**Background**

A university field station runs a yearly contest in which school teams drive a rover across a volcanic cinder field from their own classrooms, over the internet. It needs a remote-operated planetary test rover: an electric wheeled vehicle that carries the teams' experiments. Station staff maintain it with hand tools, a drill press and a small lathe.

**Goals**

- Carry a 110 kg payload in a space of at least 600 × 450 mm, open above and ahead, with a 48 V outlet inside it. Payloads bolt down with M8 screws at 50 mm pitch, in two rows 250 mm apart.
- Drive at 0.9 m/s or more on level cinder, climb a loose 15° slope fully loaded, and turn on the spot.
- Keep every wheel on the ground with any one of them on a 150 mm rock. Ground clearance is at least 150 mm.
- Show the driver the view ahead, to both sides and astern, with the main camera at least 1.4 m up.
- Drive for two hours on a charge.

**Constraints**

- 48 V supply; connected load 2,300 W.
- Mass without payload at most 400 kg.
- For the trailer and its shed: at most 1.7 m long, 2.0 m wide and 2.1 m high, with the flag off.
- It flies the contest's 900 × 1,500 mm flag.
- People on either side can stop it by hand, and a marshal by radio. A dead rover can be pushed or winched.
- Battery space ventilated to IEC 62485-2.
- Abrasive dust, showers, full sun, 0 to 40 °C.
- Four rovers a year, at a build cost of no more than €40,000 each.
- The maker is a small special-machine builder with turning, milling, routing, welding, sheet-metal work and printing in house. Local suppliers offer castings, mouldings, forgings, gears, heat treatment, grinding and coating, and catalogue parts come from dealers.

## Design

## What the cinder field asks

I design for 318 kg plus the 110 kg payload: 428 kg, or 4.2 kN. For bumps I allow three times the static load, so 6.3 kN on one side.

- **Slope:** 4.2 kN × sin 15° plus a rolling drag of 0.1 of the wheel load is 1.5 kN of pull.
- **Turn on the spot:** with 0.6 sideways grip and 862 mm between axles, the scrub moment is 0.6 × 4.2 kN × 0.431 m = 1.09 kN m. Over a 1,390 mm track, and with rolling drag, that is about 300 N m at each side's wheels.
- **Mast:** someone leans on it with 500 N.

## Keeping four wheels down

| Suspension | Result |
|---|---|
| Rigid frame | A 150 mm rock lifts a wheel, apart from what the tyres give |
| Four sprung arms | Ride height changes with 110 kg on board; four springs and dampers to buy |
| Two rocking pods, differential shaft through the hull | At 430 mm high the shaft would cut the front batteries, which reach 11 mm ahead of the pivots and 470 mm high |
| Two rocking pods, balance bar astern | Chosen: hull and bay stay free |

Each pod carries two wheels. The bar makes one pod pitch up as the other pitches down, and the chassis takes the mean. A 150 mm rock pitches a pod by asin(150/862) = 10°, which is 5° against the chassis. Buffers leave it 15°.

The payload's centre lies 418 mm ahead of the pivots and the bar 550 mm behind them. At three times static load the bar's pin takes 110 × 9.81 × 3 × 418/550 = 2.5 kN, half from each link. The two 6 mm steel cheeks are weakest at the hub's bore: 1.23 kN × 501 mm / 6,390 mm³ = 96 MPa, against S355's 355 MPa. That holds within the bar's travel; hard knocks on the buffers are still to be tested.

## Two motors for four wheels

If one wheel of a side loses grip, the other must do that side's climbing: 0.75 kN × 0.305 m = 229 N m. Four hub motors would each need that rating. One motor a side, chained to both wheels, needs it only twice, with two controllers. The cost aim settles it.

A 3.2 N m motor drives through a 40:1 planetary reducer and 15:34 chain sprockets. At 90% efficiency that gives 260 N m a side, and 490 N m peak. Rated pull is 2 × 260/0.305 = 1.7 kN against the slope's 1.5 kN. Turning on the spot uses the peak rating. At 3,000 rpm the wheels turn at 33 rpm, or 1.05 m/s.

With a side's peak torque in one chain, it pulls 490/0.1032 = 4.7 kN and breaks at 31 kN. The 8 N m motor brake holds 725 N m at the wheels; the slope asks 166 N m.

## Pivots and axles that live in dust

The chains run in a welded, greased case. Each axle's bearing carrier slides 20 mm outward along its arm to take up wear. A jack screw moves it and four M10 screws clamp it, all from outside.

The wheel's middle lies 273 mm outboard of the outer pivot bush, and the bushes' middles are 61 mm apart. So that bush sees 6.3 × 334/61 = 34 kN in a bump, or 18 MPa on 60 × 32 mm of bronze. The hollow 60 mm trunnion is stressed to 6.3 kN × 273 mm / 19,500 mm³ = 88 MPa. If the tyres also grip sideways at 0.6 in that bump, 430 mm below the pivot, both figures nearly double; the bronze yields above 120 MPa and the steel above 500 MPa.

A 35 mm live axle runs in two tapered roller bearings. The dished rim puts the wheel's middle only 39 mm outside the outer one. A 6.3 kN bump on one wheel, with the same 0.6 of sideways grip, gives (6.3 × 39 + 3.8 × 305) N m / 4,210 mm³ = 334 MPa, which calls for quenched and tempered alloy steel. The step beside that bearing is drawn without a fillet: its radius and fatigue life must be worked out before release.

## A hull with a hole in front

Two 200 × 80 mm beams and two cross walls form a U. Batteries and power parts fill the closed rear, and the bay stays open ahead. Two 40 × 20 mm rails under the floor hold the payload's threads. The payload's centre lies almost over the rear one. At three times static load, spread over 600 mm of the 790 mm span, that rail sees 3.24 kN × (790/4 − 600/8) mm / 2,130 mm³ = 186 MPa, below the alloy's yield of about 240 MPa. A single foot at mid-span would bring 300 MPa, which is too much. Rails 25 mm thick, on screws 5 mm longer, would cut that to 192 MPa; until then a heavy payload's feet must stand apart.

Four sealed lead-acid batteries weigh 70 kg. Lithium would be lighter, but the mass limit doesn't need it and the cost aim speaks against it.

## Eyes, stops and cables

Vertical posts would set the cameras over the stern. Posts leaning 20° carry the crossbar 363 mm ahead of their feet, and two struts brace it; their lugs and the welds are still to be worked out for the 500 N. The main camera pans ±170°, and fixed cameras look ahead and astern. Stop stations sit behind the crossbar's ends. The flag's rod is tied to the bar, so it comes off for the trailer.

Battery leads run in cleats along the floor. Each motor's cable leaves a socket directly over the pod pivot, where rocking moves it least. The mast's loom and the stop stations' cable climb the left post.

## Made from stock

Four rovers a year pay for no moulds or dies.

| Pieces | Material | Process, and what it asks |
|---|---|---|
| Hull sheets, deck, box, covers, trays | 5052-H32 sheet | Laser, brake: flat outlines, straight bends |
| Pod and tower plates | 6061-T6, 12 mm | Laser; seats then cut in one set-up |
| Posts, crossbar, rails, blocks | 6061-T6 sections | Saw, drill, tap |
| Carriers, labyrinth rings, motor caps | 6061-T6 bar | Turn |
| Axles, trunnions | 42CrMo4 | Turn, harden and grind the running surfaces |
| Sprockets | C45 | Turn, mill teeth, harden |
| Bar cheeks, release levers | S355 | Laser |
| Bushes | Phosphor bronze | Turn, broach grease grooves |
| Chain-case gaskets | NBR | Laser |

Wheels, bearings, chains, motors, reducers, batteries and all electronics but the safety board are bought.

## Together, and apart again

1. Weld the beams and frame; press in the bushes.
2. Build each pod on the bench: axles, gear motor, chains, covers. Slide it into its bushes and lock the nut.
3. Bolt on the bar and its tower as one group.
4. Fit power parts and batteries, then deck, box, mast, sensors and wheels.

Hand holes beside the drive sprocket give access to the chains. The axle sprockets' toothed plates unbolt from their hubs. A grease gun reaches the pod pivots through the floor. Hand tools do for all this; pullers for the pressed bearings and bushes are yet to be chosen.

## Verdicts

| Target | Verdict |
|---|---|
| 110 kg payload, 600 × 450 mm | Size met, strength only with the feet spread across the bay: 710 × 511 mm clear of the fuse box, with the outlet and its loose leads inside |
| M8 pattern | One short: 13 threads in each of two rows, but the outlet covers one in the front row and must move aft |
| 0.9 m/s | Met: 1.05 m/s |
| 15° slope | To be tested: 1.7 kN rated against 1.5 kN, but loose cinder may drag more than the 0.1 assumed |
| Turn on the spot | Met at peak torque only; motor heating to be tested |
| Wheels down on a 150 mm rock | Met: 5° of 15° used |
| Clearance 150 mm | To be tested with the tyres loaded: 169 mm under the pods before they sag, about 300 mm under the hull |
| Views; camera at 1.4 m | Height met: lens at 1.62 m, 1.56 m at full down-tilt. Streaming ahead, as drawn, the flag hides ground ahead on the right, and in calm air it hangs in the view to the right: its rod must go about 0.9 m farther aft |
| Two hours | To be tested: 2.64 kWh × 0.7 at an estimated 780 W gives 2.4 h |
| 48 V, 2,300 W | Met by a cap in the controllers, set before the first drive and again for each new payload, at the most that it draws. Without it, 2 × 1,000 + 200 + 100 W leaves out what the payload draws and counts the motors at their shafts, and their losses come on top. At an estimated 90% the converters take 300/0.9 = 333 W (their real loads, 158 W, would take less even at 50%), so each controller may draw 980 W, less half of what the payload draws: 2 × 980 + 333 = 2,293 W. That costs speed on the slope but no pull |
| 400 kg | Met at an estimated 318 kg. Weigh the first one |
| 1.7 × 2.0 × 2.1 m | Met: 1.51 m with chains fully taken up, 1.73 m over the brake levers, 1.84 m |
| Flag | Missed in calm air: 1,500 mm of cloth on a rod 1,424 mm high drags on the ground, so the rod must rise by more than 76 mm; strong wind to be tested |
| Stops | Met: two stations and a radio receiver, whose matching transmitter comes with each rover for the marshal |
| Dead rover | Brake levers and two stern eyes fitted; pushing force to be tested |
| IEC 62485-2 | Openings large enough, draught to be tested: 28 × 0.05 × 24 × 8 × 55/1,000 = 14.8 cm² needed, at outlet and inlet alike. One outlet's bore is 15.2 cm², but its gauze takes more than the 0.4 cm² to spare, so the hatch carries two side by side, with gauze at least 60% open: 2 × 15.2 × 0.6 = 18.2 cm². One inlet's louvres leave 5 × 60 × 6 mm = 18 cm² before the filter mat, so the stern wall has two, and the mats may take half of their 36 cm². The draught through the mats is to be tested before the first charge, because hydrogen could gather in the hull. The standard also bars sparks within 28.8 × ∛6 × ∛8 × ∛55 = 398 mm of the vents of a six-cell battery. Isolator and contactor stand within 80 mm of the battery cases, so they must be gas-tight types or move |
| Dust, rain, heat | To be tested |
| €40,000 | Not costed: quotes and shop hours must be added up first. Two drives, lead-acid batteries and stock materials serve it |

The weak spots are the pods, which hang lowest just inside the wheels, and the main camera's lead. At full up-tilt the lead passes the whip antenna by an estimated 8 mm, so it must not be cut longer. The whip stands upright on its knuckle: leaning 7° forward, it would come 80 mm × tan 7° = 10 mm ahead at the lead's height, which is 7 mm nearer to the pan axis, and leave 1 to 2 mm. The gap is to be checked over the whole pan.

design.py (build123d, millimetres) builds the pieces and their assembly, and ends with product, the parts list, where each made piece names the folder of its shop programs. Its other words: bodies: what moves as one, the first standing still; joins: how the copies of a body hold; joints: a tree, each at 0 in the pose drawn; stops: copies that meet at the end of a range; loops: pins that close a linkage; couples: gears, screws, belts and cables; rolls: how it runs on the floor; cables: drawn only; order: each copy with the way it comes from, and how far; show: about six seconds of the product at work; along: threaded on before the wire is fixed; carries: the load of its use; yearly: how many are made in a year; spec: the ratings, loads, sizes and flows of such a product; drives: what moves each axis; tools: tool points with their payload. Part 1 of 4:

FILE: design.py
"""Skid-steered planetary test rover: a U-shaped chassis between two rocking chain-drive pods.

X is forward, Y left, Z up; the origin lies on the floor under the pod pivots.
Pod pieces have their z outboard, and their y up.
"""
from math import asin, atan2, cos, degrees, hypot, pi, radians, sin, tan

from build123d import *


# ---- Running gear
TYRE_D, TYRE_RIBS, RIB_SWEEP, TRACK = 610, 28, 14, 1390
AXLE_Z, PIVOT_Z = TYRE_D / 2, 430
ARM, ARM_DROP = 448.7, PIVOT_Z - AXLE_Z  # from pivot to axle: the centres of a new chain
ARM_SLOPE = degrees(asin(ARM_DROP / ARM))
ARM_X = ARM * cos(radians(ARM_SLOPE))
RIM_SEAT, RIM_LIP, RIM_WELL, RIM_W, RIM_DISC = 101.5, 114, 84, 210, 4  # radii of an 8 inch rim
STUD_PCD, STUD_KNURL, KNURL_DEEP, STUD_HOLE, WHEEL_PILOT = 114.3, 13.3, 0.22, 13, 67  # 5 x 114.3 wheel face; the studs' knurls cut into their holes
# The casing's half section from crown to bead: radius, half width, height of the rib there.
TYRE_ROWS = [(292, 0, 13), (290, 30, 13), (283, 62, 13), (274, 84, 12), (260, 103, 11), (232, 121, 9), (200, 128, 6), (172, 127, 2), (140, 118, 0), (116, 103, 0)]
TYRE_RINGS = [(126, 110, 3.5), (163, 125, 2.5)]  # moulded on each sidewall: radius, half width, height
TYRE_WALL = 6

# ---- Chassis
STERN, NOSE, BAY_WALL = -510, 690, 145
BEAM_OUT, BEAM_W, BEAM_H, SKIN, SKIN_R = 435, 80, 200, 4, 5
BEAM_IN, BEAM_MID, BEAM_L = BEAM_OUT - BEAM_W, BEAM_OUT - BEAM_W / 2, NOSE - STERN
BEAM_LO, BEAM_HI = PIVOT_Z - BEAM_H / 2, PIVOT_Z + BEAM_H / 2
NUT_BAR_W, NUT_BAR_T, END_PITCH, END_T = 40, 12, 24, 6
NUT_BAR_Z = BEAM_H / 2 - SKIN - NUT_BAR_T / 2
FOOT_X, DECK_X, LUG_X, RAIL_X = (-490, -440), (-390, -190, -45), (50, 100), (410, 660)
NUT_X = FOOT_X + DECK_X + LUG_X + RAIL_X  # M8 stations along each beam
BELLY_X = (FOOT_X[0], DECK_X[1], LUG_X[1])
RAIL_W, RAIL_T, PAYLOAD_Y = 40, 20, range(-300, 301, 50)  # M8 at 50 pitch
BULKHEAD_LIP, DECK_T = 35, 3
LIP_AT, LIP_Y = 22, (-270, -90, 90, 270)  # belly plate and deck are screwed to both bulkheads
LIP_SCREWS = [(x, y) for x in (STERN + LIP_AT, BAY_WALL - LIP_AT) for y in LIP_Y]
NAME_PLATE, NAME_AT = (165, 50, 1), (585, 470)
HATCH_X, HATCH, HATCH_LAP = -385, (140, 220), 20  # over the main fuse, behind the box
HATCH_SCREWS = [(x * (HATCH[0] + HATCH_LAP) / 2, y * (HATCH[1] + HATCH_LAP) / 2) for x in (-1, 0, 1) for y in (-1, 0, 1) if x or y]
VENT, VENT_HOLE, VENT_PITCH, STERN_VENTS, COWL_M, COWL_BORE, COWL_Y = (90, 90, 16), 76, 71.5, [(-150, 395), (150, 395)], 50, 44, (-50, 50)
VENT_SCREWS = [(x * VENT_PITCH / 2, y * VENT_PITCH / 2) for x in (-1, 1) for y in (-1, 1)]
HYBRID_M, HYBRID_BACK, HYBRID_H, HYBRID_L, HYBRID_ROOM = 25, 42, 34, 44, 38  # sockets and angled plugs for the motors and the box
MOTOR_LEAD, WEB_HOLE, WEB_HOLE_Z = 7, 26, 497  # the leads' way into a beam

# ---- Pod pivot
JOURNAL_D, TRUNNION_BORE, BUSH_D, BUSH_L, BUSH_LIP = 60, 32, 68, 32, 3
BOSS_D, BOSS_IN, BOSS_COLLAR_D, BOSS_COLLAR = 90, 345, 135, 3
BOSS_L = BEAM_OUT + BOSS_COLLAR - BOSS_IN
TRUNNION_D, TRUNNION_T, TRUNNION_PCD, TRUNNION_PILOT = 112, 12, 88, 45
JOURNAL_L, THRUST_T, PIVOT_THREAD = BOSS_L + 2 * BUSH_LIP + 0.4, 4, 55
PRESS, BAR_PRESS, PLAY = 0.09, 0.06, 0.06  # on diameter: bushes and rings in aluminium; the bar's bushes in steel; running and sliding fits
GROOVE_W, GROOVE_DEEP, PIVOT_NIPPLE, BAR_NIPPLE = 4, 1, 55, 16  # grease grooves in the bushes; lengths of the M8 x 1 nipples

# ---- Pod
PLATE, POD_GAP, WALL_R, TIP_R, WALL_T, WELD_LAND, CROTCH_R = 12, 72, 104, 126, 6, 4, 60
TAKE_UP = (-2, 20)  # each axle slides so far along its arm: 40 mm of chain, or 2.9% of wear
SLIDE, SLIDE_MID, TIP_AT = TAKE_UP[1] - TAKE_UP[0], ARM + sum(TAKE_UP) / 2, ARM + TAKE_UP[1]
POD_IN = BEAM_OUT + BOSS_COLLAR + BUSH_LIP + TRUNNION_T
POD_FLOOR = POD_IN + PLATE + POD_GAP  # inner face of the outer plate
POD_OUT, POD_MID = POD_FLOOR + PLATE, POD_IN + PLATE + POD_GAP / 2
# A window's two ends, along and across the arm. With that wheel let down to its stop, all of its cover's screws stand below the beam.
WINDOW, COVER_LAP, COVER_T, GASKET_T, GASKET_GAP = [(235, -50, 42), (ARM, 0, 109)], 16, 6, 2, 1.7
HAND_AT, HAND_D, BREATHER = 135, 100, (0, 80)  # a hand hole on each side of the drive sprocket
EAR_T, EAR_R = 6, 20

# ---- Chain drive to ISO 606 12A-1: 2.5 kN rated and 4.7 kN peak in one chain, which breaks at 31 kN
PITCH, ROLLER_D, ROLLER_W, LINK_H, LINK_T, CHAIN_PIN, LINKS = 19.05, 11.91, 12.6, 18, 2.4, (5.96, 26.9), 72
TOOTH_W, TOOTH_RELIEF, CHAIN_APART = 11.5, (9.5, 2.5), 31  # the relief of each side: down from the tip, and across
DRIVE_TEETH, DRIVE_TIP, DRIVE_HUB, DRIVE_L = 15, 98, 60, 56
AXLE_TEETH, AXLE_TIP, AXLE_HUB, AXLE_HUB_L = 34, 214, 60, 66
SPROCKET_FLANGE, SPROCKET_PCD, SPROCKET_PLAY, SPROCKET_SEAT = 98, 80, 0.2, (CHAIN_APART - TOOTH_W) / 2  # the play allows for the hardening
CHAIN_MID, DRIVE_IN = POD_FLOOR - AXLE_HUB_L / 2, POD_FLOOR - 2 - DRIVE_L
DRIVE_ROWS = [CHAIN_MID - DRIVE_IN + k * CHAIN_APART / 2 for k in (-1, 1)]
KEY_W, KEY_H, KEY_SUNK, KEY_HUB, DRIVE_KEY_L, AXLE_KEY_L = 10, 8, 5, 3.3, 50, 56  # DIN 6885 A; an axle has two

# ---- Axle, measured outboard from POD_FLOOR
AXLE_D, BEARING_D, BEARING_T, CUP_W, CONE_W, BEARINGS_APART = 35, 72, 18.25, 15, 17, 110  # 30207
AXLE_SHOULDER = BEARINGS_APART + BEARING_T
SPACER_D, SPACER_L = 44, AXLE_SHOULDER - 2 * CONE_W
SEAL_LAND, SEAL_D, SEAL_W, RING_D, RING_T, RING_PCD, MAZE_D = 45, 62, 8, 96, 9, 82, 66
CARRIER_D, CARRIER_SPIGOT, CARRIER_FLANGE, CARRIER_T, CARRIER_L = 92, 90, 158, 16, 140
CARRIER_SLOTS = [(x, y) for x in (-21, 21) for y in (-59, 59)]
JACK, JACK_L, JACK_AT, JACK_FEET, JACK_SCREW = 20, 56, ARM - 93, (-18, 18), 50  # the screw that pushes a carrier along its arm
AXLE_THREAD, AXLE_END, HUB_D, HUB_BACK, HUB_FACE = 30, -79, 144, 150, 164
AXLE_KEY_AT, CUP_SEAT = -AXLE_HUB_L / 2, BEARING_D - PRESS
SLIDING_SEAT, CONE_SEAT, SEAT_FROM = AXLE_D - 0.015, AXLE_D + 0.015, 109  # g6 for sprocket hub and inner cone; k6 for the outer cone alone

# ---- Gear motor; a frame 115 planetary reducer
RATIO, REDUCER_SQ, REDUCER_PILOT, REDUCER_PCD, REDUCER_L, OUTPUT_D = 40, 115, 110, 130, 115, 32
MOTOR_D, MOTOR_L, MOTOR_PCD, BRAKE_D, BRAKE_L, BRAKE_PCD, ENCODER_L = 112, 110, 94, 80, 32, 66, 24
MOTOR_AT, MOTOR_GLAND = POD_OUT + REDUCER_L, (71, 10)  # the gland's mouth, above the axis and along it
CAP_D, CAP_END_D, CAP_L, CAP_SKIRT, CAP_T = 124, 102, 105, 29, 5
CAP_END = CAP_L - CAP_SKIRT
RELEASE_AT, RELEASE_D, RELEASE_FLATS, RELEASE_CAM = (-31, 0), 8, 6, (12, 15, 19)  # the brake's release shaft; its cam's diameter and two faces
LEAD_IN, RELEASE_LEAD, SKIRT_LEAD = 20, 1.3, 3  # for the cap's two O-rings, to ISO 3601-2: the angle, and the length in each bore
LEVER_L, LEVER_T, LEVER_Z, LEVER_TURN = 42, 4, CAP_END + 7, -20
WASHER_D, WASHER_T = 44, 6

# ---- Differential at the stern
BAR_X, BAR_Z, BAR_MID_R, BAR_END_R, CHEEK_T, BAR_SWING = -550, 620, 34, 18, 6, 17
BAR_TAPER = degrees(asin((BAR_MID_R - BAR_END_R) / POD_MID))
PIN_D, BAR_BUSH_D, BAR_BUSH_L, BAR_HUB_D, BAR_HUB_L, BALL_W = 30, 36, 20, 46, 49.6, 21
FORK = BALL_W + 0.1  # ears and cheeks stand so far apart, and their bolt draws them onto the ball
BAR_COLLAR, HUB_SCREWS = 92, [(-38, 0), (38, 0)]
BACKING, BACKING_L, BACKING_Z = 25, 180, (355, 420, 505)  # bars behind the stern wall, and their M10 threads
TOWER_GAP, TOWER_Y, TOWER_SPIGOT = 56, (-45, 45), (16, 5)
TOWER_BOLTS = [(y, z - BAR_Z) for y in TOWER_Y for z in BACKING_Z[1:]]
LINK_L, LINK_D, LINK_TUBE, LINK_THREAD = BAR_Z - PIVOT_Z, 25, 100, 32
BUFFER_AT, BUFFER_D, BUFFER_H, STRIKE_L, BLOCK_W, BLOCK_FOOT = 350, 40, 30, 50, 40, 340
STRIKE_H, STRIKE_Y, TOW_Z = 25, (-13, 13), sum(BACKING_Z[:2]) / 2
BLOCK_L, BLOCK_SLOPE = 2 * (STERN - BAR_X), BAR_SWING - BAR_TAPER

# ---- Batteries and power parts
BATTERY, BATTERY_Y = (229, 210, 138), 177  # 12 V 55 Ah, on its side
POLE_AT, POLE_H, POLE_L = (-80, 80), 100, 8
FUSE_LUG, FUSE_PITCH, FUSE_STUD = 3, 36, (52, 13)  # the fuses on the plus pole; their studs, above it and out from it
TRAY_X, TRAY_L, TRAY_W, TRAY_T, TRAY_LIP, POST_D, PAD_T, PAD_GAP, HOLD_T = -220, 510, BATTERY[1] + 5, 2, 25, 16, 6, 4, 12
BATTERY_X, POST_PITCH = [TRAY_X + k * (BATTERY[0] + PAD_GAP) / 2 for k in (-1, 1)], 2 * BATTERY[0] + PAD_GAP + POST_D
POST_L, POST_THREAD, CUSHION_H = BATTERY[2] + PAD_GAP, 18, BATTERY[2] + PAD_GAP - PAD_T
POWER_PARTS = {  # on the bay wall: y, z, width, height, depth, screws from its middle
    "Motor controller": (255, 430, 170, 130, 45, [(y, z) for y in (-70, 70) for z in (-50, 50)]),
    "Contactor": (-25, 415, 60, 90, 55, [(0, -35), (0, 35)]),
    "Shunt": (-110, 415, 30, 100, 35, [(0, -40), (0, 40)]),
    "Fuse box": (78, 422, 84, 40, 35, [(0, -28), (0, 28)]),
}
TERMINALS = {  # to the right and up from a part's middle
    "Motor controller": {"motor plus": (-47, -30), "motor minus": (-47, 0), "motor signals": (-47, 30), "minus": (47, -30), "plus": (47, 0), "brake": (47, 30), "CAN": (0, 45)},
    "Contactor": {"in": (-15, -30), "out": (-15, 15), "coil": (15, 30)},
    "Shunt": {"load": (0, 30), "battery": (0, -30)},
    "Fuse box": {"drives": (30, 10), "right drive": (10, 10), "left drive": (-10, 10), "payload plus": (-30, 10),
                 "plus": (30, -10), "converters": (10, -10), "minus": (-10, -10), "payload minus": (-30, -10)},
}
FUSE_LID = (92, 70, 34)
POLE_X, POLE_Y, POLE_Z = [x + dx for x in BATTERY_X for dx in POLE_AT], BATTERY_Y - BATTERY[1] / 2 - POLE_L, BEAM_LO + TRAY_T + POLE_H
MAIN_LEAD, CLEATS, CLEAT_PITCH, CLEAT_Z = 9, [(-300, -24), (-80, -24)], 28, 14
BAY_GLANDS = [(95, 490), (130, 490)]
ISOLATOR_AT, ISOLATOR_PITCH, CHARGE_AT, PANEL_HOLE = (0, 372), 50, (110, POLE_Z + FUSE_STUD[0]), 22.3
PLUG_AT, PLUG_PITCH = (640, 95), 24

# ---- Equipment box
BOX_X, BOX_L, BOX_W, BOX_H, BOX_T, BOX_END, BOX_LIP, LID_T, LID_GASKET, LID_GAP = -115, 300, 660, 157, 2, 30, 25, 3, 3, 2
BOX_Z = BEAM_HI + DECK_T
SIDE_SCREWS, END_SCREW = [(x, y) for x in (-135, 135) for y in range(-280, 281, 140)], 17
LID_SCREWS = SIDE_SCREWS + [(0, k * (BOX_W / 2 - END_SCREW)) for k in (-1, 1)]
CONVERTER, CONVERTER_Z = (180, 110, 40), 80
CONVERTER_SCREWS = [(x, z) for x in (-78, 78) for z in (-45, 45)]
BOX_SCREWS = [(x, y) for x in (-110, 110) for y in (-275, 275)]
MOUNTS, MOUNT_D, MOUNT_H = [(x, y) for x in (-90, 100) for y in (-235, 235)], 20, 15
DUCT_AT, DUCT_LEADS = (-90, 0), {"converters": 7, "left brake": 5, "charger": 4, "CAN": 4, "right brake": 5, "contactor": 5}  # through the floor's socket
STOP_SOCKET_AT, LOOM_AT, FAN_AT, OUTLET_AT, FAN = (265, 50), (265, 105), (180, 80), (-180, 80), (80, 80, 25)  # on the rear wall
AERIAL_AT, AERIAL_H, INDICATOR_AT = (112, 115), 117, (-214, 133)
PANEL, PANEL_X = (220, 500, 3), 5
UNITS = {  # on the electronics plate: x, y, length, width, height
    "Computer": (35, 125, 130, 180, 55),
    "Ethernet switch": (-68, 150, 56, 100, 28),
    "Stop receiver": (55, -185, 90, 60, 30),
    "Navigation unit": (-50, -185, 70, 50, 25),
}
BOARD, BOARD_AT, STANDOFF = (130, 90, 1.6), (25, -85), 10
BOARD_PLUGS = {"supply": (-44, -34), "stations": (-24, -34), "radio stop": (4, -34), "charger": (20, -34), "heartbeat": (44, -34),
               "mast": (-42, 34), "right brake": (-24, 34), "left brake": (4, 34), "indicator": (20, 34), "contactor": (42, 34)}
BOARD_HOLES = [(x, y) for x in (-60, -10, 60) for y in (-40, 40)]

# ---- Mast
TUBE, TUBE_T, TUBE_R, TUBE_PLAY, LEAN = 40, 3, 4, 0.5, 20
MAST_PIN, MAST_L, MAST_HEEL, MAST_BOLTS = (-475, 575), 945, 20, (780, 890)  # bolts along the post from its pin
FOOT_L, FOOT_W, FOOT_H, FOOT_T, FOOT_SLOPE = 90, 50, 70, 4.8, 30
CROSS_X, CROSS_Z, CROSS_L, CORNER_T, CORNER_GAP = -112, 1434, 1600, 6, TUBE + TUBE_PLAY
CROSS_TOP, CROSS_LO = CROSS_Z + TUBE / 2, CROSS_Z - TUBE / 2
KNEE_D, KNEE_X, KNEE_REACH = 16, -122, 70
STRUT_FOOT, STRUT_HEAD, STRUT_D, STRUT_BORE, STRUT_TUBE = (75, 565), (-170, 1280), 20, 10, 530
ROD_D, ROD_L, ROD_STUD, ROD_THREAD, COLLAR_D, COLLAR_L = 18, 150, 36, 26, 30, 10
LUG_L, LUG_W, LUG_H, LUG_T = 80, 55, 55, 5
STRUT_Y = BEAM_OUT + 8
STRUT_SPACER = BEAM_OUT - BEAM_MID - CORNER_GAP / 2 - CORNER_T
PAN_X, PAN_SQ, PAN_H, PAN_HORN, PAN_PLATE_D, HEAD_T = -80, 70, 45, 5, 64, 6
TILT_H, TILT_W, TILT_R, HORN_T, CRADLE_H, CRADLE_L, CRADLE_T = 54, 34, 20, 5, 32, 84, 2
PAN_Z = CROSS_TOP + HEAD_T + PAN_H + PAN_HORN
TILT_Z = PAN_Z + HEAD_T + TILT_H
PAN_FEET, HORN_SCREWS = [(x, y) for x in (-27, 27) for y in (-27, 27)], [(x, y) for x in (-10, 10) for y in (-23, 23)]
TILT_FEET, CAMERA_FEET, CRADLE_SCREWS = [(-12, 0), (12, 0)], [(-22, 0), (22, 0)], [(-8, 0), (8, 0)]
CAMERA_LEAD_Z, CAMERA_LOOP, CAMERA_LEAD_AT = 9, (-48, -44, -4), (-32, -6, 14)  # the lead: up the tilt case; its loop, from the tilt axis; on the camera's back
CLAMP_X = (CROSS_X - 26, CROSS_X + 26)
HEAD_BOLTS, U_BOLT_Y, U_BOLT_L, U_BOLT_R = [(x, y) for x in CLAMP_X for y in (-48, 48)], (-130, 130), 55, 9
SHELF_X, SHELF_W, SHELF_T, SHELF_LIP = (-165, -35), 490, 3, 20
WHIP_AT, WHIP_H, STUB_AT, RADIO_Y, RADIO_FEET = (-150, 68), 375, (-108, -320), 415, (-155, 155)
AERIAL_SCREWS = [STUB_AT] + [(CROSS_X, RADIO_Y + foot) for foot in RADIO_FEET]
CAMERAS_AT, CAMERA_PITCH, LAMP_AT = [(-60, -90), (-150, 90)], 24, (-60, 200)
ACCESS_D = 11  # lets a screw's head through to the crossbar's far wall, or to a labyrinth ring
HUB_Y, HUB_L, HUB_FEET = 300, 100, (-20, 20)  # the mast's junction box
STATION, STATION_Y, STATION_FEET, STATION_HOLE, BUTTON_AT = (120, 40, 36), 640, (-40, 40), 10, 30  # stop stations behind the crossbar's ends
FLAG_ROD_D, FLAG_ROD_T, FLAG_ROD_Y, FLAG_TIES = 12, 1.5, (-1895, -450), (-720, -560)
FLAG_ROD_AT = (CROSS_X + TUBE / 2 + FLAG_ROD_D / 2, CROSS_Z - 10)
# The flag's two long edges as it streams from the rod.
FLAG_OUTER = [(-80, -1860, 1424), (40, -1760, 1385), (150, -1645, 1335), (310, -1485, 1235), (480, -1305, 1100), (620, -1140, 970), (720, -985, 875), (780, -865, 760)]
FLAG_INNER = [(-80, -1000, 1424), (20, -920, 1455), (130, -835, 1460), (290, -725, 1425), (470, -590, 1340), (600, -495, 1240), (640, -450, 1055), (620, -405, 785)]
SLEEVE_Y = (FLAG_OUTER[0][1] - 20, FLAG_INNER[0][1] + 20)
SLEEVE_TIES, SLEEVE_SQUEEZED = (SLEEVE_Y[0] + 8, SLEEVE_Y[1] - 8), FLAG_ROD_D / 2 + 0.25

CLEAR = {3: 3.4, 4: 4.5, 5: 5.5, 6: 6.6, 8: 9, 10: 11, 12: 12.5, 16: 16.5}
COARSE = {3: 0.5, 4: 0.7, 5: 0.8, 6: 1, 8: 1.25, 10: 1.5, 12: 1.75, 16: 2}
TAP_DRILL = {3: 2.5, 4: 3.3, 5: 4.2, 6: 5, 8: 6.8, 10: 8.5, 12: 10.2, 16: 14}
CLINCH_HOLE = {5: 6.4, 6: 8.7}
UP = (Align.CENTER, Align.CENTER, Align.MIN)
DOWN = (Align.CENTER, Align.CENTER, Align.MAX)


# ================================================================ Sketches and features that recur

def polar(r, angle):
    return r * cos(radians(angle)), r * sin(radians(angle))


def ring_of(d, count, start=0):
    return [polar(d / 2, start + 360 * k / count) for k in range(count)]


def on_arm(end, along, across):
    """A point of the pod's arm (end is 1 or -1) in the pod's own x and y."""
    c, s = polar(1, ARM_SLOPE)
    return end * (along * c + across * s), across * c - along * s


def on_post(along):
    """x and z of a point on a mast post's centre line."""
    return MAST_PIN[0] + along * sin(radians(LEAN)), MAST_PIN[1] + along * cos(radians(LEAN))


def neighbours(items):
    return zip(items[-1:] + items[:-1], items, items[1:] + items[:1])


def half_section(corners):
    """The sketch for a revolve about Z, through corners (r, z) or (r, z, chamfer)."""
    points = []
    for before, corner, after in neighbours(corners):
        here = Vector(corner[:2])
        points += [here + (Vector(p[:2]) - here).normalized() * corner[2] for p in (before, after)] if len(corner) > 2 else [here]
    return Plane.XZ * Face(Wire.make_polygon(points))


def outline(corners, plane=Plane.XY):
    """A sketch through corners (x, y) or (x, y, radius)."""
    ends, edges = [], []
    for before, corner, after in neighbours(corners):
        here = Vector(corner[:2])
        back, on = ((Vector(p[:2]) - here).normalized() for p in (before, after))
        cut = corner[2] / tan(radians(back.get_angle(on)) / 2) if len(corner) > 2 else 0
        ends.append((here + back * cut, here + on * cut, -back))
    for _, (enter, leave, way), (following, _, _) in neighbours(ends):
        if (leave - enter).length > 1e-6:
            edges.append(Edge.make_tangent_arc(enter, way, leave))
        edges.append(Edge.make_line(leave, following))
    return plane * Face(Wire(edges))


def tangents(circles):
    """The straight runs of a belt that goes anticlockwise round circles (x, y, r); a negative r presses from outside."""
    runs = []
    for _, a, b in neighbours(circles):
        heading = atan2(b[1] - a[1], b[0] - a[0]) + asin((a[2] - b[2]) / hypot(b[0] - a[0], b[1] - a[1]))
        runs.append((*(Vector(c[0] + c[2] * sin(heading), c[1] - c[2] * cos(heading)) for c in (a, b)), heading))
    return runs


def belt(circles, plane=Plane.XY):
    """The sketch that such a belt encloses."""
    edges = []
    for _, (start, end, _), (following, _, _) in neighbours(tangents(circles)):
        edges += [Edge.make_line(start, end), Edge.make_tangent_arc(end, end - start, following)]
    return plane * Face(Wire(edges))


def folded(corners, t, r, plane):
    """The section of sheet whose outside runs anticlockwise through square corners, bent at inside radius r."""
    ways = [(Vector(b) - Vector(a)).normalized() for a, b in zip(corners, corners[1:])]
    left = [Vector(-w.Y, w.X) * t for w in ways]
    inside = [Vector(c) + shift for c, shift in zip(corners, [left[0], *(a + b for a, b in zip(left, left[1:])), left[-1]])]
    inside = [(p.X, p.Y) for p in inside]
    return outline([corners[0], *((*c, r + t) for c in corners[1:-1]), corners[-1], inside[-1], *((*c, r) for c in inside[-2:0:-1]), inside[0]], plane)


def drill(plane, spots, d, depth):
    """Holes that start on the plane and go against its normal."""
    with Locations(*[plane.location * Pos(*spot) for spot in spots]):
        Cylinder(d / 2, depth, align=DOWN, mode=Mode.SUBTRACT)


def tap(plane, spots, m, depth):
    """Blind threads, drilled three pitches deeper."""
    drill(plane, spots, m, depth)
    drill(plane, spots, TAP_DRILL[m], depth + 3 * COARSE[m])


def countersink(plane, spots, m, depth):
    """Holes for ISO 10642 heads."""
    with Locations(*[plane.location * Pos(*spot) for spot in spots]):
        CounterSinkHole(CLEAR[m] / 2, 1.12 * m, depth, 90)


def level(z):
    return Plane.XY.offset(z)


def under(z):
    """A plane that looks down, with x and y exchanged for y and x."""
    return Plane((0, 0, z), x_dir=(0, 1, 0), z_dir=(0, 0, -1))


def swapped(spots):
    return [(y, x) for x, y in spots]


# ================================================================ Chain geometry

def pitch_radius(teeth):
    return PITCH / 2 / sin(pi / teeth)


def chain_runs():
    """Wraps and runs of a chain, in the arm's frame: (length, circle, start, end)."""
    circles, runs = [(0, 0, pitch_radius(DRIVE_TEETH)), (ARM, 0, pitch_radius(AXLE_TEETH))], []
    for circle, teeth, (before, (start, end, heading), _) in zip(circles, (DRIVE_TEETH, AXLE_TEETH), neighbours(tangents(circles))):
        turn = (heading - before[2]) % (2 * pi)
        runs += [(turn * teeth * PITCH / 2 / pi, circle, before[2], before[2] + turn), ((end - start).length, None, start, end)]
    return runs


def chain_pins():
    """Every pin; the first lies in the gap at the top of the drive sprocket."""
    runs, pins = chain_runs(), []
    first = (radians(180 + ARM_SLOPE) - runs[0][2]) % (2 * pi) * DRIVE_TEETH * PITCH / 2 / pi
    for k in range(LINKS):
        s = (first + k * PITCH) % (LINKS * PITCH)
        for length, circle, start, end in runs:
            if s <= length:
                break
            s -= length
        at = start + (end - start) * (s / length)
        pins.append(Vector(circle[0] + circle[2] * sin(at), circle[1] - circle[2] * cos(at)) if circle else at)
    return pins


def tooth_gap(teeth):
    """One ISO 606 tooth gap on +X: the roller's seat between two flanks."""
    seat, flank, half = 0.505 * ROLLER_D + 0.05, 0.12 * ROLLER_D * (teeth + 2), (125 - 90 / teeth) / 2
    centre, way = Vector(pitch_radius(teeth), 0), Vector(polar(1, 180 - half))
    root, hub = centre + way * seat, centre + way * (seat + flank)
    middle, tip = (hub + Vector(polar(flank, degrees(rise / flank) - half)) for rise in (4.5, 9))
    other = lambda p: Vector(p.X, -p.Y)
    return Face(Wire([
        Edge.make_three_point_arc(tip, middle, root), Edge.make_three_point_arc(root, centre - Vector(seat, 0), other(root)),
        Edge.make_three_point_arc(other(root), other(middle), other(tip)), Edge.make_line(other(tip), other(tip) + Vector(3, 0)),
        Edge.make_line(other(tip) + Vector(3, 0), tip + Vector(3, 0)), Edge.make_line(tip + Vector(3, 0), tip)]))


PINS = chain_pins()
AXLE_GAPS = [degrees(atan2(last.Y, last.X - ARM)) + 360 * k / AXLE_TEETH for last in [max(PINS, key=lambda p: p.X)] for k in range(AXLE_TEETH)]
AXLE_PHASE = min(AXLE_GAPS, key=lambda angle: abs((angle + 36) % 72 - 36))  # the wheel flange's access holes stand over the labyrinth ring's screws
RING_SCREWS = ring_of(RING_PCD, 5, 36)
CARRIER_SEATS = [[on_arm(end, ARM + shift, 0) for shift in TAKE_UP] for end in (1, -1)]
CARRIER_SCREWS = {end: [on_arm(end, SLIDE_MID + x, y) for x, y in CARRIER_SLOTS] for end in (1, -1)}
JACK_SCREWS = [on_arm(end, JACK_AT, y) for end in (1, -1) for y in JACK_FEET]
HAND_HOLES, HAND_RING = [on_arm(end, HAND_AT, 0) for end in (1, -1)], ring_of(HAND_D + COVER_LAP, 4, 45)
HAND_SCREWS = [(x + dx, y + dy) for x, y in HAND_HOLES for dx, dy in HAND_RING]
WEB_WAYS = ring_of(10, 3, 90)
COVER_SCREWS = [(x + dx, y + dy) for (x, y, r), angles in zip(WINDOW, ((121, 193, 265), (-95, -52, -8, 35, 78, 121))) for dx, dy in (polar(r + COVER_LAP / 2, a) for a in angles)]
COVER_SCREWS += [tuple((a + b) / 2 for a, b in zip(COVER_SCREWS[i], COVER_SCREWS[j])) for i, j in ((0, 8), (2, 3))]
BATTERY_POSTS = [(TRAY_X + x * POST_PITCH / 2, y * BATTERY_Y) for y in (-1, 1) for x in (-1, 1)]
PLUG_SCREWS = [(PLUG_AT[0] - 15, PLUG_AT[1] + y * PLUG_PITCH / 2) for y in (-1, 1)]


def strike_place(side, swing=0):
    """On the bar's lower edge, with the bar swung that far down on that side."""
    return Pos(BAR_X, 0, BAR_Z) * Rot(side * (BAR_TAPER - swing), 0, 0) * Pos(0, side * BUFFER_AT, -BAR_MID_R)


def buffer_place(side):
    return strike_place(side, BAR_SWING) * Pos(0, 0, -BUFFER_H)


_, BUFFER_Y, BUFFER_Z = buffer_place(1).position
BACKING_Y = (-BUFFER_Y, *TOWER_Y, BUFFER_Y)
STRIKE_SCREWS = [(at.Y, at.Z - BAR_Z) for at in ((strike_place(side) * Pos(0, y, STRIKE_H / 2)).position for side in (-1, 1) for y in STRIKE_Y)]


# ================================================================ Chassis

def make_beam_channel():
    """The outside, top and bottom of a side beam; the origin is where the pivot axis leaves it."""
    deep, half = BEAM_W - SKIN, BEAM_H / 2
    with BuildPart() as part:
        extrude(folded([(-deep, -half), (0, -half), (0, half), (-deep, half)], SKIN, SKIN_R, Plane.YZ.offset(STERN)), BEAM_L, dir=(1, 0, 0))
        drill(Plane.XZ.offset(SKIN), [(0, 0)], BOSS_D + 0.4, SKIN)
        drill(level(half), [(x, -BEAM_W / 2) for x in NUT_X], CLEAR[8], BEAM_H)
        drill(level(half), [(0, -BEAM_W / 2)], HYBRID_M + 0.5, BEAM_H)  # the motor's socket above; a drain, and the way to the grease nipple, below
    return part.part


def make_beam_web():
    """Closes the channel toward the bay."""
    with BuildPart() as part:
        with BuildSketch():
            with Locations(((STERN + NOSE) / 2, 0)):
                Rectangle(BEAM_L, BEAM_H)
            Circle(BOSS_D / 2 + 0.2, mode=Mode.SUBTRACT)
        extrude(amount=SKIN)
        drill(level(SKIN), [(0, WEB_HOLE_Z - PIVOT_Z)], WEB_HOLE, SKIN)
    return part.part


def make_nut_bar():
    """Gives the beam's flanges and ends their threads"""
    with BuildPart() as part:
        with Locations(((STERN + NOSE) / 2, 0)):
            Box(BEAM_L, NUT_BAR_W, NUT_BAR_T)
        drill(level(NUT_BAR_T / 2), [(x, 0) for x in NUT_X], 8, NUT_BAR_T)
        drill(level(NUT_BAR_T / 2), [(0, 0)], HYBRID_M, NUT_BAR_T)  # M25 x 1.5
        for end in (Plane.YZ.offset(NOSE), Plane((STERN, 0, 0), (0, 1, 0), (-1, 0, 0))):
            tap(end, [(-END_PITCH / 2, 0), (END_PITCH / 2, 0)], 6, 13)
    return part.part


def make_pivot_boss():
    """Carries the two pivot bushes through the beam; the V-ring runs on its collar"""
    bore, body, collar = BUSH_D / 2, BOSS_D / 2, BOSS_COLLAR_D / 2
    with BuildPart() as part:
        revolve(half_section([(bore, 0, 1), (body, 0, 1), (body, BOSS_L - BOSS_COLLAR), (collar, BOSS_L - BOSS_COLLAR), (collar, BOSS_L, 0.5), (bore, BOSS_L, 1)]), Axis.Z)
        drill(Plane.XZ.offset(body), [(0, BEAM_MID - BOSS_IN)], 8, body - bore + 1)  # M8 x 1, into the grease room between the bushes
    return part.part


def flanged_bush(shaft, outside, length, flange, press):
    """The flange stands on z = 0 and the sleeve hangs below it. The bore is larger by what pressing closes it; two grooves lead grease along it."""
    r, bore = (outside + press) / 2, shaft + 2 * press / 3
    with BuildPart() as part:
        revolve(half_section([(bore / 2, -length, 0.5), (r, -length, 1), (r, 0), (flange / 2, 0), (flange / 2, BUSH_LIP, 0.5), (bore / 2, BUSH_LIP, 0.8)]), Axis.Z)
        Box(shaft + 2 * GROOVE_DEEP, GROOVE_W, 3 * length, mode=Mode.SUBTRACT)
    return part.part


def make_pivot_bush():
    return flanged_bush(JOURNAL_D, BUSH_D, BUSH_L, 78, PRESS)


def bulkhead(toward):
    """A channel across the chassis, its outer face on x = 0 and its lips toward +x or -x."""
    lip, half = toward * BULKHEAD_LIP, BEAM_H / 2
    return folded([(lip, toward * half), (0, toward * half), (0, -toward * half), (lip, -toward * half)], SKIN, SKIN_R, Plane.XZ.offset(BEAM_IN))


def drill_lips(toward):
    for z, d in ((SKIN - BEAM_H / 2, CLEAR[6]), (BEAM_H / 2, CLINCH_HOLE[6])):
        drill(level(z), [(toward * LIP_AT, y) for y in LIP_Y], d, SKIN)


def drill_vent(plane, at, depth):
    drill(plane, [at], VENT_HOLE, depth)
    drill(plane, [(at[0] + x, at[1] + y) for x, y in VENT_SCREWS], CLEAR[4], depth)


def make_bay_wall():
    """The front bulkhead; the power parts hang on its back."""
    face = Plane.YZ.shift_origin((0, 0, -PIVOT_Z))
    with BuildPart() as part:
        extrude(bulkhead(-1), 2 * BEAM_IN, dir=(0, 1, 0))
        for name, (y, z, *_, screws) in POWER_PARTS.items():
            for middle in (-y, y) if name == "Motor controller" else (y,):
                drill(face, [(middle + dy, z + dz) for dy, dz in screws], CLEAR[5], SKIN)
        y, z, width, height, *_ = POWER_PARTS["Fuse box"]
        with BuildSketch(face), Locations((y, z)):
            RectangleRounded(width + 1, height + 1, 4)
        extrude(amount=-SKIN, mode=Mode.SUBTRACT)
        drill(face, BAY_GLANDS, 16.2, SKIN)
        drill_lips(-1)
    return part.part


def make_stern_wall():
    """The rear bulkhead, with holes for the tower, buffers, isolator, charging socket and vents"""
    face = Plane.YZ.offset(SKIN).shift_origin((SKIN, 0, -PIVOT_Z))
    with BuildPart() as part:
        extrude(bulkhead(1), 2 * BEAM_IN, dir=(0, 1, 0))
        drill(face, [(y, z) for y in BACKING_Y for z in BACKING_Z], CLEAR[10], SKIN)
        drill(face, [ISOLATOR_AT], 38, SKIN)
        drill(face, [(ISOLATOR_AT[0] + y * ISOLATOR_PITCH / 2, ISOLATOR_AT[1]) for y in (-1, 1)], CLEAR[5], SKIN)
        drill(face, [CHARGE_AT], PANEL_HOLE, SKIN)
        for vent in STERN_VENTS:
            drill_vent(face, vent, SKIN)
        drill_lips(1)
    return part.part


END_SCREWS = [(x * END_PITCH / 2, y * NUT_BAR_Z) for x in (-1, 1) for y in (-1, 1)]


def make_end_plate():
    with BuildPart() as part:
        with BuildSketch():
            RectangleRounded(BEAM_W, BEAM_H, 4)
        extrude(amount=END_T)
        countersink(level(END_T), END_SCREWS, 6, END_T)
    return part.part


def make_belly_plate():
    """Shuts the monocoque from below and runs on as the floor of the bay."""
    with BuildPart() as part:
        with BuildSketch():
            with Locations(((STERN + NOSE) / 2, 0)):
                RectangleRounded(BEAM_L, 2 * (BEAM_OUT - SKIN - SKIN_R), 5)
        extrude(amount=-SKIN)
        drill(Plane.XY, [(x, y) for x in BELLY_X + RAIL_X for y in (-BEAM_MID, BEAM_MID)], CLEAR[8], SKIN)
        drill(Plane.XY, [(x, y) for x in RAIL_X for y in PAYLOAD_Y] + BATTERY_POSTS, CLEAR[8], SKIN)
        drill(Plane.XY, LIP_SCREWS + CLEATS, CLEAR[6], SKIN)
        drill(Plane.XY, [(0, -BEAM_MID), (0, BEAM_MID)], HYBRID_M + 0.5, SKIN)  # a grease gun reaches the pivots' nipples
        drill(Plane.XY, PLUG_SCREWS, CLEAR[4], SKIN)
    return part.part


def make_bay_rail():
    with BuildPart() as part:
        Box(RAIL_W, 2 * BEAM_OUT - 30, RAIL_T, align=DOWN)
        drill(Plane.XY, [(0, -BEAM_MID), (0, BEAM_MID)], CLEAR[8], RAIL_T)
        drill(Plane.XY, [(0, y) for y in PAYLOAD_Y], 8, RAIL_T)
    return part.part


def in_box(spots):
    return [(BOX_X + x, y) for x, y in spots]


def hatch_outline(lap):
    return outline([(x * (HATCH[0] / 2 + lap), y * (HATCH[1] / 2 + lap), 10) for x, y in ((1, 1), (-1, 1), (-1, -1), (1, -1))])


def make_deck():
    """The lid of the monocoque, notched round the mast's feet and the struts' lugs."""
    edge, notch, aft, fore = BEAM_OUT - SKIN - SKIN_R, BEAM_IN + 10, STERN + FOOT_L + 5, STRUT_FOOT[0] - LUG_L / 2 - 5
    left = [(BAY_WALL, notch, 4), (fore, notch, 3), (fore, edge, 4), (aft, edge, 4), (aft, notch, 3), (STERN, notch, 4)]
    with BuildPart() as part:
        extrude(outline(left + [(x, -y, r) for x, y, r in left[::-1]]), DECK_T, dir=(0, 0, 1))
        drill(level(DECK_T), [(x, y) for x in DECK_X for y in (-BEAM_MID, BEAM_MID)], CLEAR[8], DECK_T)
        drill(level(DECK_T), LIP_SCREWS, CLEAR[6], DECK_T)
        drill(level(DECK_T), in_box(BOX_SCREWS), CLINCH_HOLE[6], DECK_T)
        drill(level(DECK_T), in_box(MOUNTS), 20, DECK_T)  # room for the mounts' nuts
        drill(level(DECK_T), in_box([DUCT_AT]) + [(0, -BEAM_MID), (0, BEAM_MID)], HYBRID_ROOM, DECK_T)
        extrude(Pos(HATCH_X, 0) * hatch_outline(0), DECK_T, dir=(0, 0, 1), mode=Mode.SUBTRACT)
        drill(level(DECK_T), [(HATCH_X + x, y) for x, y in HATCH_SCREWS], CLINCH_HOLE[5], DECK_T)
    return part.part


def make_hatch():
    """Opens on the main fuse and the box's plug, and carries the battery bay's two outlets"""
    with BuildPart() as part:
        extrude(hatch_outline(HATCH_LAP), DECK_T, dir=(0, 0, 1))
        drill(level(DECK_T), HATCH_SCREWS, CLEAR[5], DECK_T)
        drill(level(DECK_T), [(0, y) for y in COWL_Y], COWL_M + 0.5, DECK_T)
    return part.part


def make_hatch_gasket():
    with BuildPart() as part:
        extrude(hatch_outline(HATCH_LAP) - hatch_outline(0), LID_GASKET, dir=(0, 0, 1))
        drill(level(LID_GASKET), HATCH_SCREWS, CLEAR[5], LID_GASKET)
    return part.part


def make_name_plate():
    with BuildPart() as part:
        with BuildSketch():
            RectangleRounded(*NAME_PLATE[:2], 4)
        extrude(amount=NAME_PLATE[2])
    return part.part


def make_battery_tray():
    """Two batteries lie between its lips"""
    half = TRAY_W / 2 + TRAY_T
    with BuildPart() as part:
        extrude(folded([(-half, TRAY_LIP), (-half, 0), (half, 0), (half, TRAY_LIP)], TRAY_T, TRAY_T, Plane.YZ.offset(-TRAY_L / 2)), TRAY_L, dir=(1, 0, 0))
        drill(level(TRAY_T), [(-POST_PITCH / 2, 0), (POST_PITCH / 2, 0)], CLEAR[8], TRAY_T)
    return part.part


def tapped_post(d, length, m, depth):
    with BuildPart() as part:
        revolve(half_section([(0, 0), (d / 2, 0, 0.5), (d / 2, length, 0.5), (0, length)]), Axis.Z)
        for end in (level(length), under(0)):
            tap(end, [(0, 0)], m, depth)
    return part.part


def make_battery_post():
    return tapped_post(POST_D, POST_L, 8, POST_THREAD)


def make_hold_down_bar():
    """Presses two batteries into their tray"""
    with BuildPart() as part:
        with BuildSketch():
            RectangleRounded(TRAY_L, 40, 6)
        extrude(amount=HOLD_T)
        drill(level(HOLD_T), [(-POST_PITCH / 2, 0), (POST_PITCH / 2, 0)], CLEAR[8], HOLD_T)
    return part.part


def make_battery_pad():
    """Foam under the hold-down bar"""
    with BuildPart() as part:
        with BuildSketch():
            RectangleRounded(POST_PITCH - 40, 36, 3)
        extrude(amount=PAD_T)
    return part.part


def make_battery_cushion():
    """Foam that stands in the tray between two batteries, and takes up the scatter of their lengths"""
    with BuildPart() as part:
        with BuildSketch():
            RectangleRounded(TRAY_W, CUSHION_H, 3)
        extrude(amount=PAD_T)
    return part.part


# ================================================================ Pods

def pod_outline(lap):
    """Two arms that widen from the pivot down to the axles, that far outside the wall."""
    crotch = -(WALL_R + CROTCH_R) / cos(radians(ARM_SLOPE))
    return belt([(*on_arm(1, TIP_AT, 0), TIP_R + lap), (0, 0, WALL_R + lap), (*on_arm(-1, TIP_AT, 0), TIP_R + lap), (0, crotch, lap - CROTCH_R)])


def cover_outline(lap):
    return belt([(x, y, r + lap) for x, y, r in WINDOW])


def make_pod_outer_plate(stock=0):
    """Holds the reducer, and guides both bearing carriers in oblong seats. stock: what the blank has left on those seats."""
    top = level(PLATE)
    with BuildPart() as part:
        extrude(pod_outline(WELD_LAND), PLATE, dir=(0, 0, 1))
        drill(top, [(0, 0)], REDUCER_PILOT - 2 * stock, PLATE)
        for ends in CARRIER_SEATS:
            extrude(belt([(*at, CARRIER_SPIGOT / 2 - stock) for at in ends]), PLATE, dir=(0, 0, 1), mode=Mode.SUBTRACT)
        drill(top, HAND_HOLES, HAND_D, PLATE)
        drill(top, HAND_SCREWS, 6, PLATE)
        drill(top, ring_of(REDUCER_PCD, 4, 45) + JACK_SCREWS, 8, PLATE)
        drill(top, CARRIER_SCREWS[1] + CARRIER_SCREWS[-1] + [BREATHER], 10, PLATE)
    return part.part


def make_pod_inner_plate():
    """Carries the trunnion, and has a window to each chain"""
    top = level(PLATE)
    with BuildPart() as part:
        extrude(pod_outline(WELD_LAND), PLATE, dir=(0, 0, 1))
        for end in (1, -1):
            extrude(belt([(*on_arm(end, x, y), r) for x, y, r in WINDOW]), PLATE, dir=(0, 0, 1), mode=Mode.SUBTRACT)
            drill(top, [on_arm(end, *spot) for spot in COVER_SCREWS], 6, PLATE)
        drill(top, [(0, 0)], TRUNNION_PILOT, PLATE)
        drill(top, ring_of(TRUNNION_PCD, 8, 22.5), CLEAR[10], PLATE)
    return part.part


def make_pod_wall():
    """Half of the rolled band between the two plates."""
    with BuildPart() as part:
        extrude(pod_outline(0) - pod_outline(-WALL_T), POD_GAP / 2, both=True)
        split(bisect_by=Plane.YZ)
    return part.part


def make_link_ear():
    """Saddles the pod's tail. The origin is the centre of the tail's curve, and the eye on +X"""
    x, y = on_arm(1, TIP_AT, 0)
    reach = hypot(BAR_X + x, y)
    with BuildPart() as part:
        extrude(belt([(reach, 0, EAR_R), (0, 0, 70)]), EAR_T / 2, both=True)
        Cylinder(TIP_R, EAR_T, mode=Mode.SUBTRACT)
        drill(level(EAR_T / 2), [(reach, 0)], 16, EAR_T)
    return part.part


def make_pod_cover():
    with BuildPart() as part:
        extrude(cover_outline(COVER_LAP), COVER_T, dir=(0, 0, 1))
        drill(level(COVER_T), COVER_SCREWS, CLEAR[6], COVER_T)
    return part.part


def make_pod_gasket():
    with BuildPart() as part:
        extrude(cover_outline(COVER_LAP) - cover_outline(0), GASKET_T, dir=(0, 0, 1))
        drill(level(GASKET_T), COVER_SCREWS, CLEAR[6], GASKET_T)
    return part.part


def make_hand_cover():
    with BuildPart() as part:
        Cylinder(HAND_D / 2 + COVER_LAP, COVER_T, align=UP)
        drill(level(COVER_T), HAND_RING, CLEAR[6], COVER_T)
    return part.part


def make_hand_gasket():
    with BuildPart() as part:
        Cylinder(HAND_D / 2 + COVER_LAP, GASKET_T, align=UP)
        Hole(HAND_D / 2)
        drill(level(GASKET_T), HAND_RING, CLEAR[6], GASKET_T)
    return part.part


def make_trunnion():
    """The pod's pivot, drilled out from its free end; z = 0 lies on the pod's inner plate"""
    bore, journal, thread, pilot = TRUNNION_BORE / 2, (JOURNAL_D - PLAY) / 2, PIVOT_THREAD / 2, (TRUNNION_PILOT - PLAY) / 2
    shoulder = -TRUNNION_T - JOURNAL_L
    with BuildPart() as part:
        revolve(half_section([
            (0, -TRUNNION_T), (bore, -TRUNNION_T), (bore, shoulder - 19, 1.5), (thread, shoulder - 19, 1.5), (thread, shoulder - 6.2), (thread - 1.5, shoulder - 6.2),
            (thread - 1.5, shoulder - 3), (thread, shoulder - 3), (thread, shoulder), (journal, shoulder, 0.5), (journal, -TRUNNION_T), (TRUNNION_D / 2, -TRUNNION_T, 1),
            (TRUNNION_D / 2, 0, 1), (pilot, 0), (pilot, 6, 1), (0, 6)]), Axis.Z)
        drill(Plane.XY, ring_of(TRUNNION_PCD, 8, 22.5), 10, TRUNNION_T)
    return part.part


def plain_ring(bore, outside, length):
    with BuildPart() as part:
        revolve(half_section([(bore / 2, 0, 0.3), (outside / 2, 0, 0.5), (outside / 2, length, 0.5), (bore / 2, length, 0.3)]), Axis.Z)
    return part.part


def make_thrust_washer():
    return plain_ring(PIVOT_THREAD + 0.1, 78, THRUST_T)


def make_bearing_carrier():
    """Seats the cups of two 30207 bearings back to back. It slides along X to tension its chain, and four screws clamp it"""
    seat, bore, spigot, barrel, flange = CUP_SEAT / 2, BEARING_D / 2 - 4, (CARRIER_SPIGOT - 2 * PLAY) / 2, CARRIER_D / 2, CARRIER_FLANGE / 2
    with BuildPart() as part:
        revolve(half_section([
            (seat, 0, 1), (spigot, 0, 1), (spigot, PLATE), (flange, PLATE, 0.5), (flange, PLATE + CARRIER_T, 1), (barrel, PLATE + CARRIER_T, 2), (barrel, CARRIER_L, 1),
            (seat, CARRIER_L, 1), (seat, BEARINGS_APART), (bore, BEARINGS_APART), (bore, BEARING_T), (seat, BEARING_T)]), Axis.Z)
        with BuildSketch(level(PLATE)), Locations(CARRIER_SLOTS):
            SlotCenterToCenter(SLIDE, CLEAR[10])
        extrude(amount=CARRIER_T, mode=Mode.SUBTRACT)
        tap(level(CARRIER_L), RING_SCREWS, 4, 13)
    return part.part


def make_bearing_spacer():
    """Between the cones, so that the axle's nut clamps sprocket hub and cones solid. Faced to suit its bearings, for 0.05 of end play"""
    return plain_ring(AXLE_D + 0.2, SPACER_D, SPACER_L)


def make_labyrinth_ring():
    """Holds the lip seal, and shrouds the axle's step with a gap of 0.5; z = 0 is the carrier's end"""
    spigot, maze, land = (CUP_SEAT - PLAY) / 2, MAZE_D / 2 + 0.5, SEAL_LAND / 2 + 0.5
    with BuildPart() as part:
        revolve(half_section([
            (SEAL_D / 2, -10, 0.5), (spigot, -10, 1), (spigot, 0), (RING_D / 2, 0), (RING_D / 2, RING_T, 1), (maze, RING_T, 0.5), (maze, 3),
            (land, 3), (land, -1), (SEAL_D / 2, -1)]), Axis.Z)
        countersink(level(RING_T), RING_SCREWS, 4, RING_T)
    return part.part


def keyway(shaft_d, middle, length):
    """The sketch of a DIN 6885 pocket, on its floor on the +X side of a shaft."""
    return belt([(0, middle + k * (length - KEY_W) / 2, KEY_W / 2) for k in (-1, 1)], Plane.YZ.offset(shaft_d / 2 - KEY_SUNK))

def make_axle():
    """The live axle with its wheel flange"""
    thread, slide, seat, land = AXLE_THREAD / 2, SLIDING_SEAT / 2, CONE_SEAT / 2, SEAL_LAND / 2
    relief, step, pilot = 1 - AXLE_HUB_L, CARRIER_L + 4, WHEEL_PILOT / 2 - 0.05
    with BuildPart() as part:
        revolve(half_section([
            (0, AXLE_END), (thread, AXLE_END, 1.2), (thread, relief - 2.5), (thread - 1.2, relief - 2.5), (thread - 1.2, relief),
            (slide, relief, 1), (slide, SEAT_FROM), (seat, SEAT_FROM + 1), (seat, AXLE_SHOULDER),
            (land, AXLE_SHOULDER, 1), (land, step), (MAZE_D / 2, step, 0.5), (MAZE_D / 2, HUB_BACK, 0.8), (HUB_D / 2, HUB_BACK, 1), (HUB_D / 2, HUB_FACE, 1),
            (pilot, HUB_FACE), (pilot, HUB_FACE + 12, 1.5), (0, HUB_FACE + 12)]), Axis.Z)
        for way in (1, -1):
            extrude(Rot(0, 0, 90 - 90 * way) * keyway(AXLE_D, AXLE_KEY_AT, AXLE_KEY_L), KEY_H, dir=(way, 0, 0), mode=Mode.SUBTRACT)
        drill(level(HUB_FACE), ring_of(STUD_PCD, 5), STUD_HOLE, HUB_FACE - HUB_BACK)
        drill(level(HUB_FACE), RING_SCREWS, ACCESS_D, HUB_FACE - HUB_BACK)
    return part.part


def tooth_row(tip_d, z):
    """The corners of a row of teeth in a half section, from its lower side over the tip; both sides are relieved to lead the chain on."""
    (down, across), tip, half = TOOTH_RELIEF, tip_d / 2, TOOTH_W / 2
    return [(tip - down, z - half), (tip, z - half + across), (tip, z + half - across), (tip - down, z + half)]


def axle_sprocket_section():
    return half_section([(AXLE_HUB / 2, 0, 0.5), *tooth_row(AXLE_TIP, TOOTH_W / 2), (AXLE_HUB / 2, TOOTH_W, 0.5)])


def drive_sprocket_section():
    bore, hub, rim = OUTPUT_D / 2, DRIVE_HUB / 2, []
    for row in DRIVE_ROWS:
        rim += [(hub, row - TOOTH_W / 2), *tooth_row(DRIVE_TIP, row), (hub, row + TOOTH_W / 2)]
    return half_section([(bore, 0, 1), (hub, 0, 1), *rim, (hub, DRIVE_L, 1), (bore, DRIVE_L, 1)])


def cut_teeth(teeth, length):
    extrude([Rot(0, 0, 360 * k / teeth) * tooth_gap(teeth) for k in range(teeth)], length, dir=(0, 0, 1), mode=Mode.SUBTRACT)


def make_axle_sprocket():
    """A plate wheel, so that worn teeth are renewed without the hub"""
    with BuildPart() as part:
        revolve(axle_sprocket_section(), Axis.Z)
        cut_teeth(AXLE_TEETH, TOOTH_W)
        drill(level(TOOTH_W), ring_of(SPROCKET_PCD, 6), CLEAR[8], TOOTH_W)
    return part.part


def make_sprocket_hub():
    """It holds the plate wheel off its middle, so that one hub, turned over, serves both chain planes"""
    bore, hub, flange, half = AXLE_D / 2, (AXLE_HUB - SPROCKET_PLAY) / 2, SPROCKET_FLANGE / 2, AXLE_HUB_L / 2
    with BuildPart() as part:
        revolve(half_section([(bore, -half, 1), (hub, -half, 1), (hub, SPROCKET_SEAT - PLATE, 2), (flange, SPROCKET_SEAT - PLATE, 1), (flange, SPROCKET_SEAT, 0.5),
                              (hub, SPROCKET_SEAT), (hub, half, 1), (bore, half, 1)]), Axis.Z)
        Box(AXLE_D + 2 * KEY_HUB, KEY_W, AXLE_HUB_L, mode=Mode.SUBTRACT)
        drill(level(SPROCKET_SEAT), ring_of(SPROCKET_PCD, 6), 8, PLATE)
    return part.part


def make_drive_sprocket():
    with BuildPart() as part:
        revolve(drive_sprocket_section(), Axis.Z)
        cut_teeth(DRIVE_TEETH, DRIVE_L)
        Box(OUTPUT_D / 2 + KEY_HUB, KEY_W, DRIVE_L, align=(Align.MIN, Align.CENTER, Align.MIN), mode=Mode.SUBTRACT)
    return part.part


def make_end_washer():
    """Keeps the drive sprocket on its shaft, and the bar's pin in the tower"""
    with BuildPart() as part:
        revolve(half_section([(0, 0), (WASHER_D / 2, 0), (WASHER_D / 2, WASHER_T, 1), (0, WASHER_T)]), Axis.Z)
        countersink(level(WASHER_T), [(0, 0)], 8, WASHER_T)
    return part.part


def make_jack_block():
    """A length of square bar, tapped along X for the screw that tensions a chain"""
    with BuildPart() as part:
        Box(JACK, JACK_L, JACK)
        drill(level(JACK / 2), [(0, y) for y in JACK_FEET], CLEAR[8], JACK)
        drill(Plane.YZ.offset(JACK / 2), [(0, 0)], 8, JACK)
    return part.part


def make_motor_cap():
    """The bright can over brake and encoder; z = 0 is the motor's tail face."""
    end, skirt, inside, flare = CAP_END, MOTOR_D / 2 + 0.2, MOTOR_D / 2 - 3, tan(radians(LEAD_IN))
    with BuildPart() as part:
        revolve(half_section([
            (0, end - CAP_T), (CAP_END_D / 2 - 5, end - CAP_T), (inside, 10), (inside, 0), (skirt, 0), (skirt, SKIRT_LEAD - CAP_SKIRT), (skirt + SKIRT_LEAD * flare, -CAP_SKIRT),
            (CAP_D / 2, -CAP_SKIRT, 1), (CAP_D / 2, -5), (CAP_END_D / 2, end, 3), (0, end)]), Axis.Z)
        drill(level(end), ring_of(BRAKE_PCD, 3, 90), CLEAR[4], CAP_T)
        with Locations(Plane((*RELEASE_AT, end - CAP_T), z_dir=(0, 0, -1))):
            CounterSinkHole(RELEASE_D / 2, RELEASE_D / 2 + RELEASE_LEAD * flare, CAP_T, 2 * LEAD_IN)
    return part.part


def make_release_lever():
    """On the cap's end; a quarter turn frees the brake for towing."""
    with BuildPart() as part:
        extrude(belt([(0, 0, 9), (LEVER_L, 0, 5)]), LEVER_T, dir=(0, 0, 1))
        with BuildSketch():
            Circle(RELEASE_D / 2 + 0.1)
            Rectangle(2 * RELEASE_D, RELEASE_FLATS + 0.2, mode=Mode.INTERSECT)
        extrude(amount=LEVER_T, mode=Mode.SUBTRACT)
    return part.part


# ================================================================ Differential

def make_bar_cheek():
    with BuildPart() as part:
        extrude(belt([(POD_MID, 0, BAR_END_R), (0, 0, BAR_MID_R), (-POD_MID, 0, BAR_END_R), (0, 0, BAR_MID_R)]), CHEEK_T, dir=(0, 0, 1))
        drill(level(CHEEK_T), [(0, 0)], BAR_HUB_D, CHEEK_T)
        drill(level(CHEEK_T), HUB_SCREWS + STRIKE_SCREWS, CLEAR[8], CHEEK_T)
        drill(level(CHEEK_T), [(-POD_MID, 0), (POD_MID, 0)], 16, CHEEK_T)
    return part.part


def make_bar_hub():
    """Its spigots centre the cheeks, and its collar spaces them for the rod ends. Grease enters from above, between the bushes"""
    bore, r, collar, half = BAR_BUSH_D / 2, (BAR_HUB_D - PLAY) / 2, BAR_COLLAR / 2, BAR_HUB_L / 2
    top = Plane((0, collar, 0), z_dir=(0, 1, 0))
    with BuildPart() as part:
        revolve(half_section([(bore, -half, 1), (r, -half, 1), (r, -FORK / 2), (collar, -FORK / 2, 0.5), (collar, FORK / 2, 0.5), (r, FORK / 2), (r, half, 1), (bore, half, 1)]), Axis.Z)
        drill(level(FORK / 2), HUB_SCREWS, 8, FORK)
        drill(top, [(0, 0)], 7, collar - bore + 1)
        drill(top, [(0, 0)], 8, 10)  # M8 x 1
    return part.part


def make_bar_bush():
    return flanged_bush(PIN_D, BAR_BUSH_D, BAR_BUSH_L, 44, BAR_PRESS)


def make_bar_pin():
    """The head stands on z = 0"""
    r, length = (PIN_D - PLAY) / 2, 2 * PLATE + TOWER_GAP - 0.1
    with BuildPart() as part:
        revolve(half_section([(0, -length), (r, -length, 1), (r, 0), (19, 0), (19, 6, 1), (0, 6)]), Axis.Z)
        tap(under(-length), [(0, 0)], 8, POST_THREAD)
    return part.part


def make_tower_plate():
    low_right, high_right, low_left, high_left = ((*bolt, 16) for bolt in TOWER_BOLTS)
    with BuildPart() as part:
        extrude(belt([low_right, low_left, high_left, (0, 0, 30), high_right]), PLATE, dir=(0, 0, 1))
        drill(level(PLATE), [(0, 0)], PIN_D, PLATE)
        drill(level(PLATE), TOWER_BOLTS, CLEAR[10], PLATE)
        drill(level(PLATE), TOWER_BOLTS, TOWER_SPIGOT[0], TOWER_SPIGOT[1] + 0.5)
    return part.part
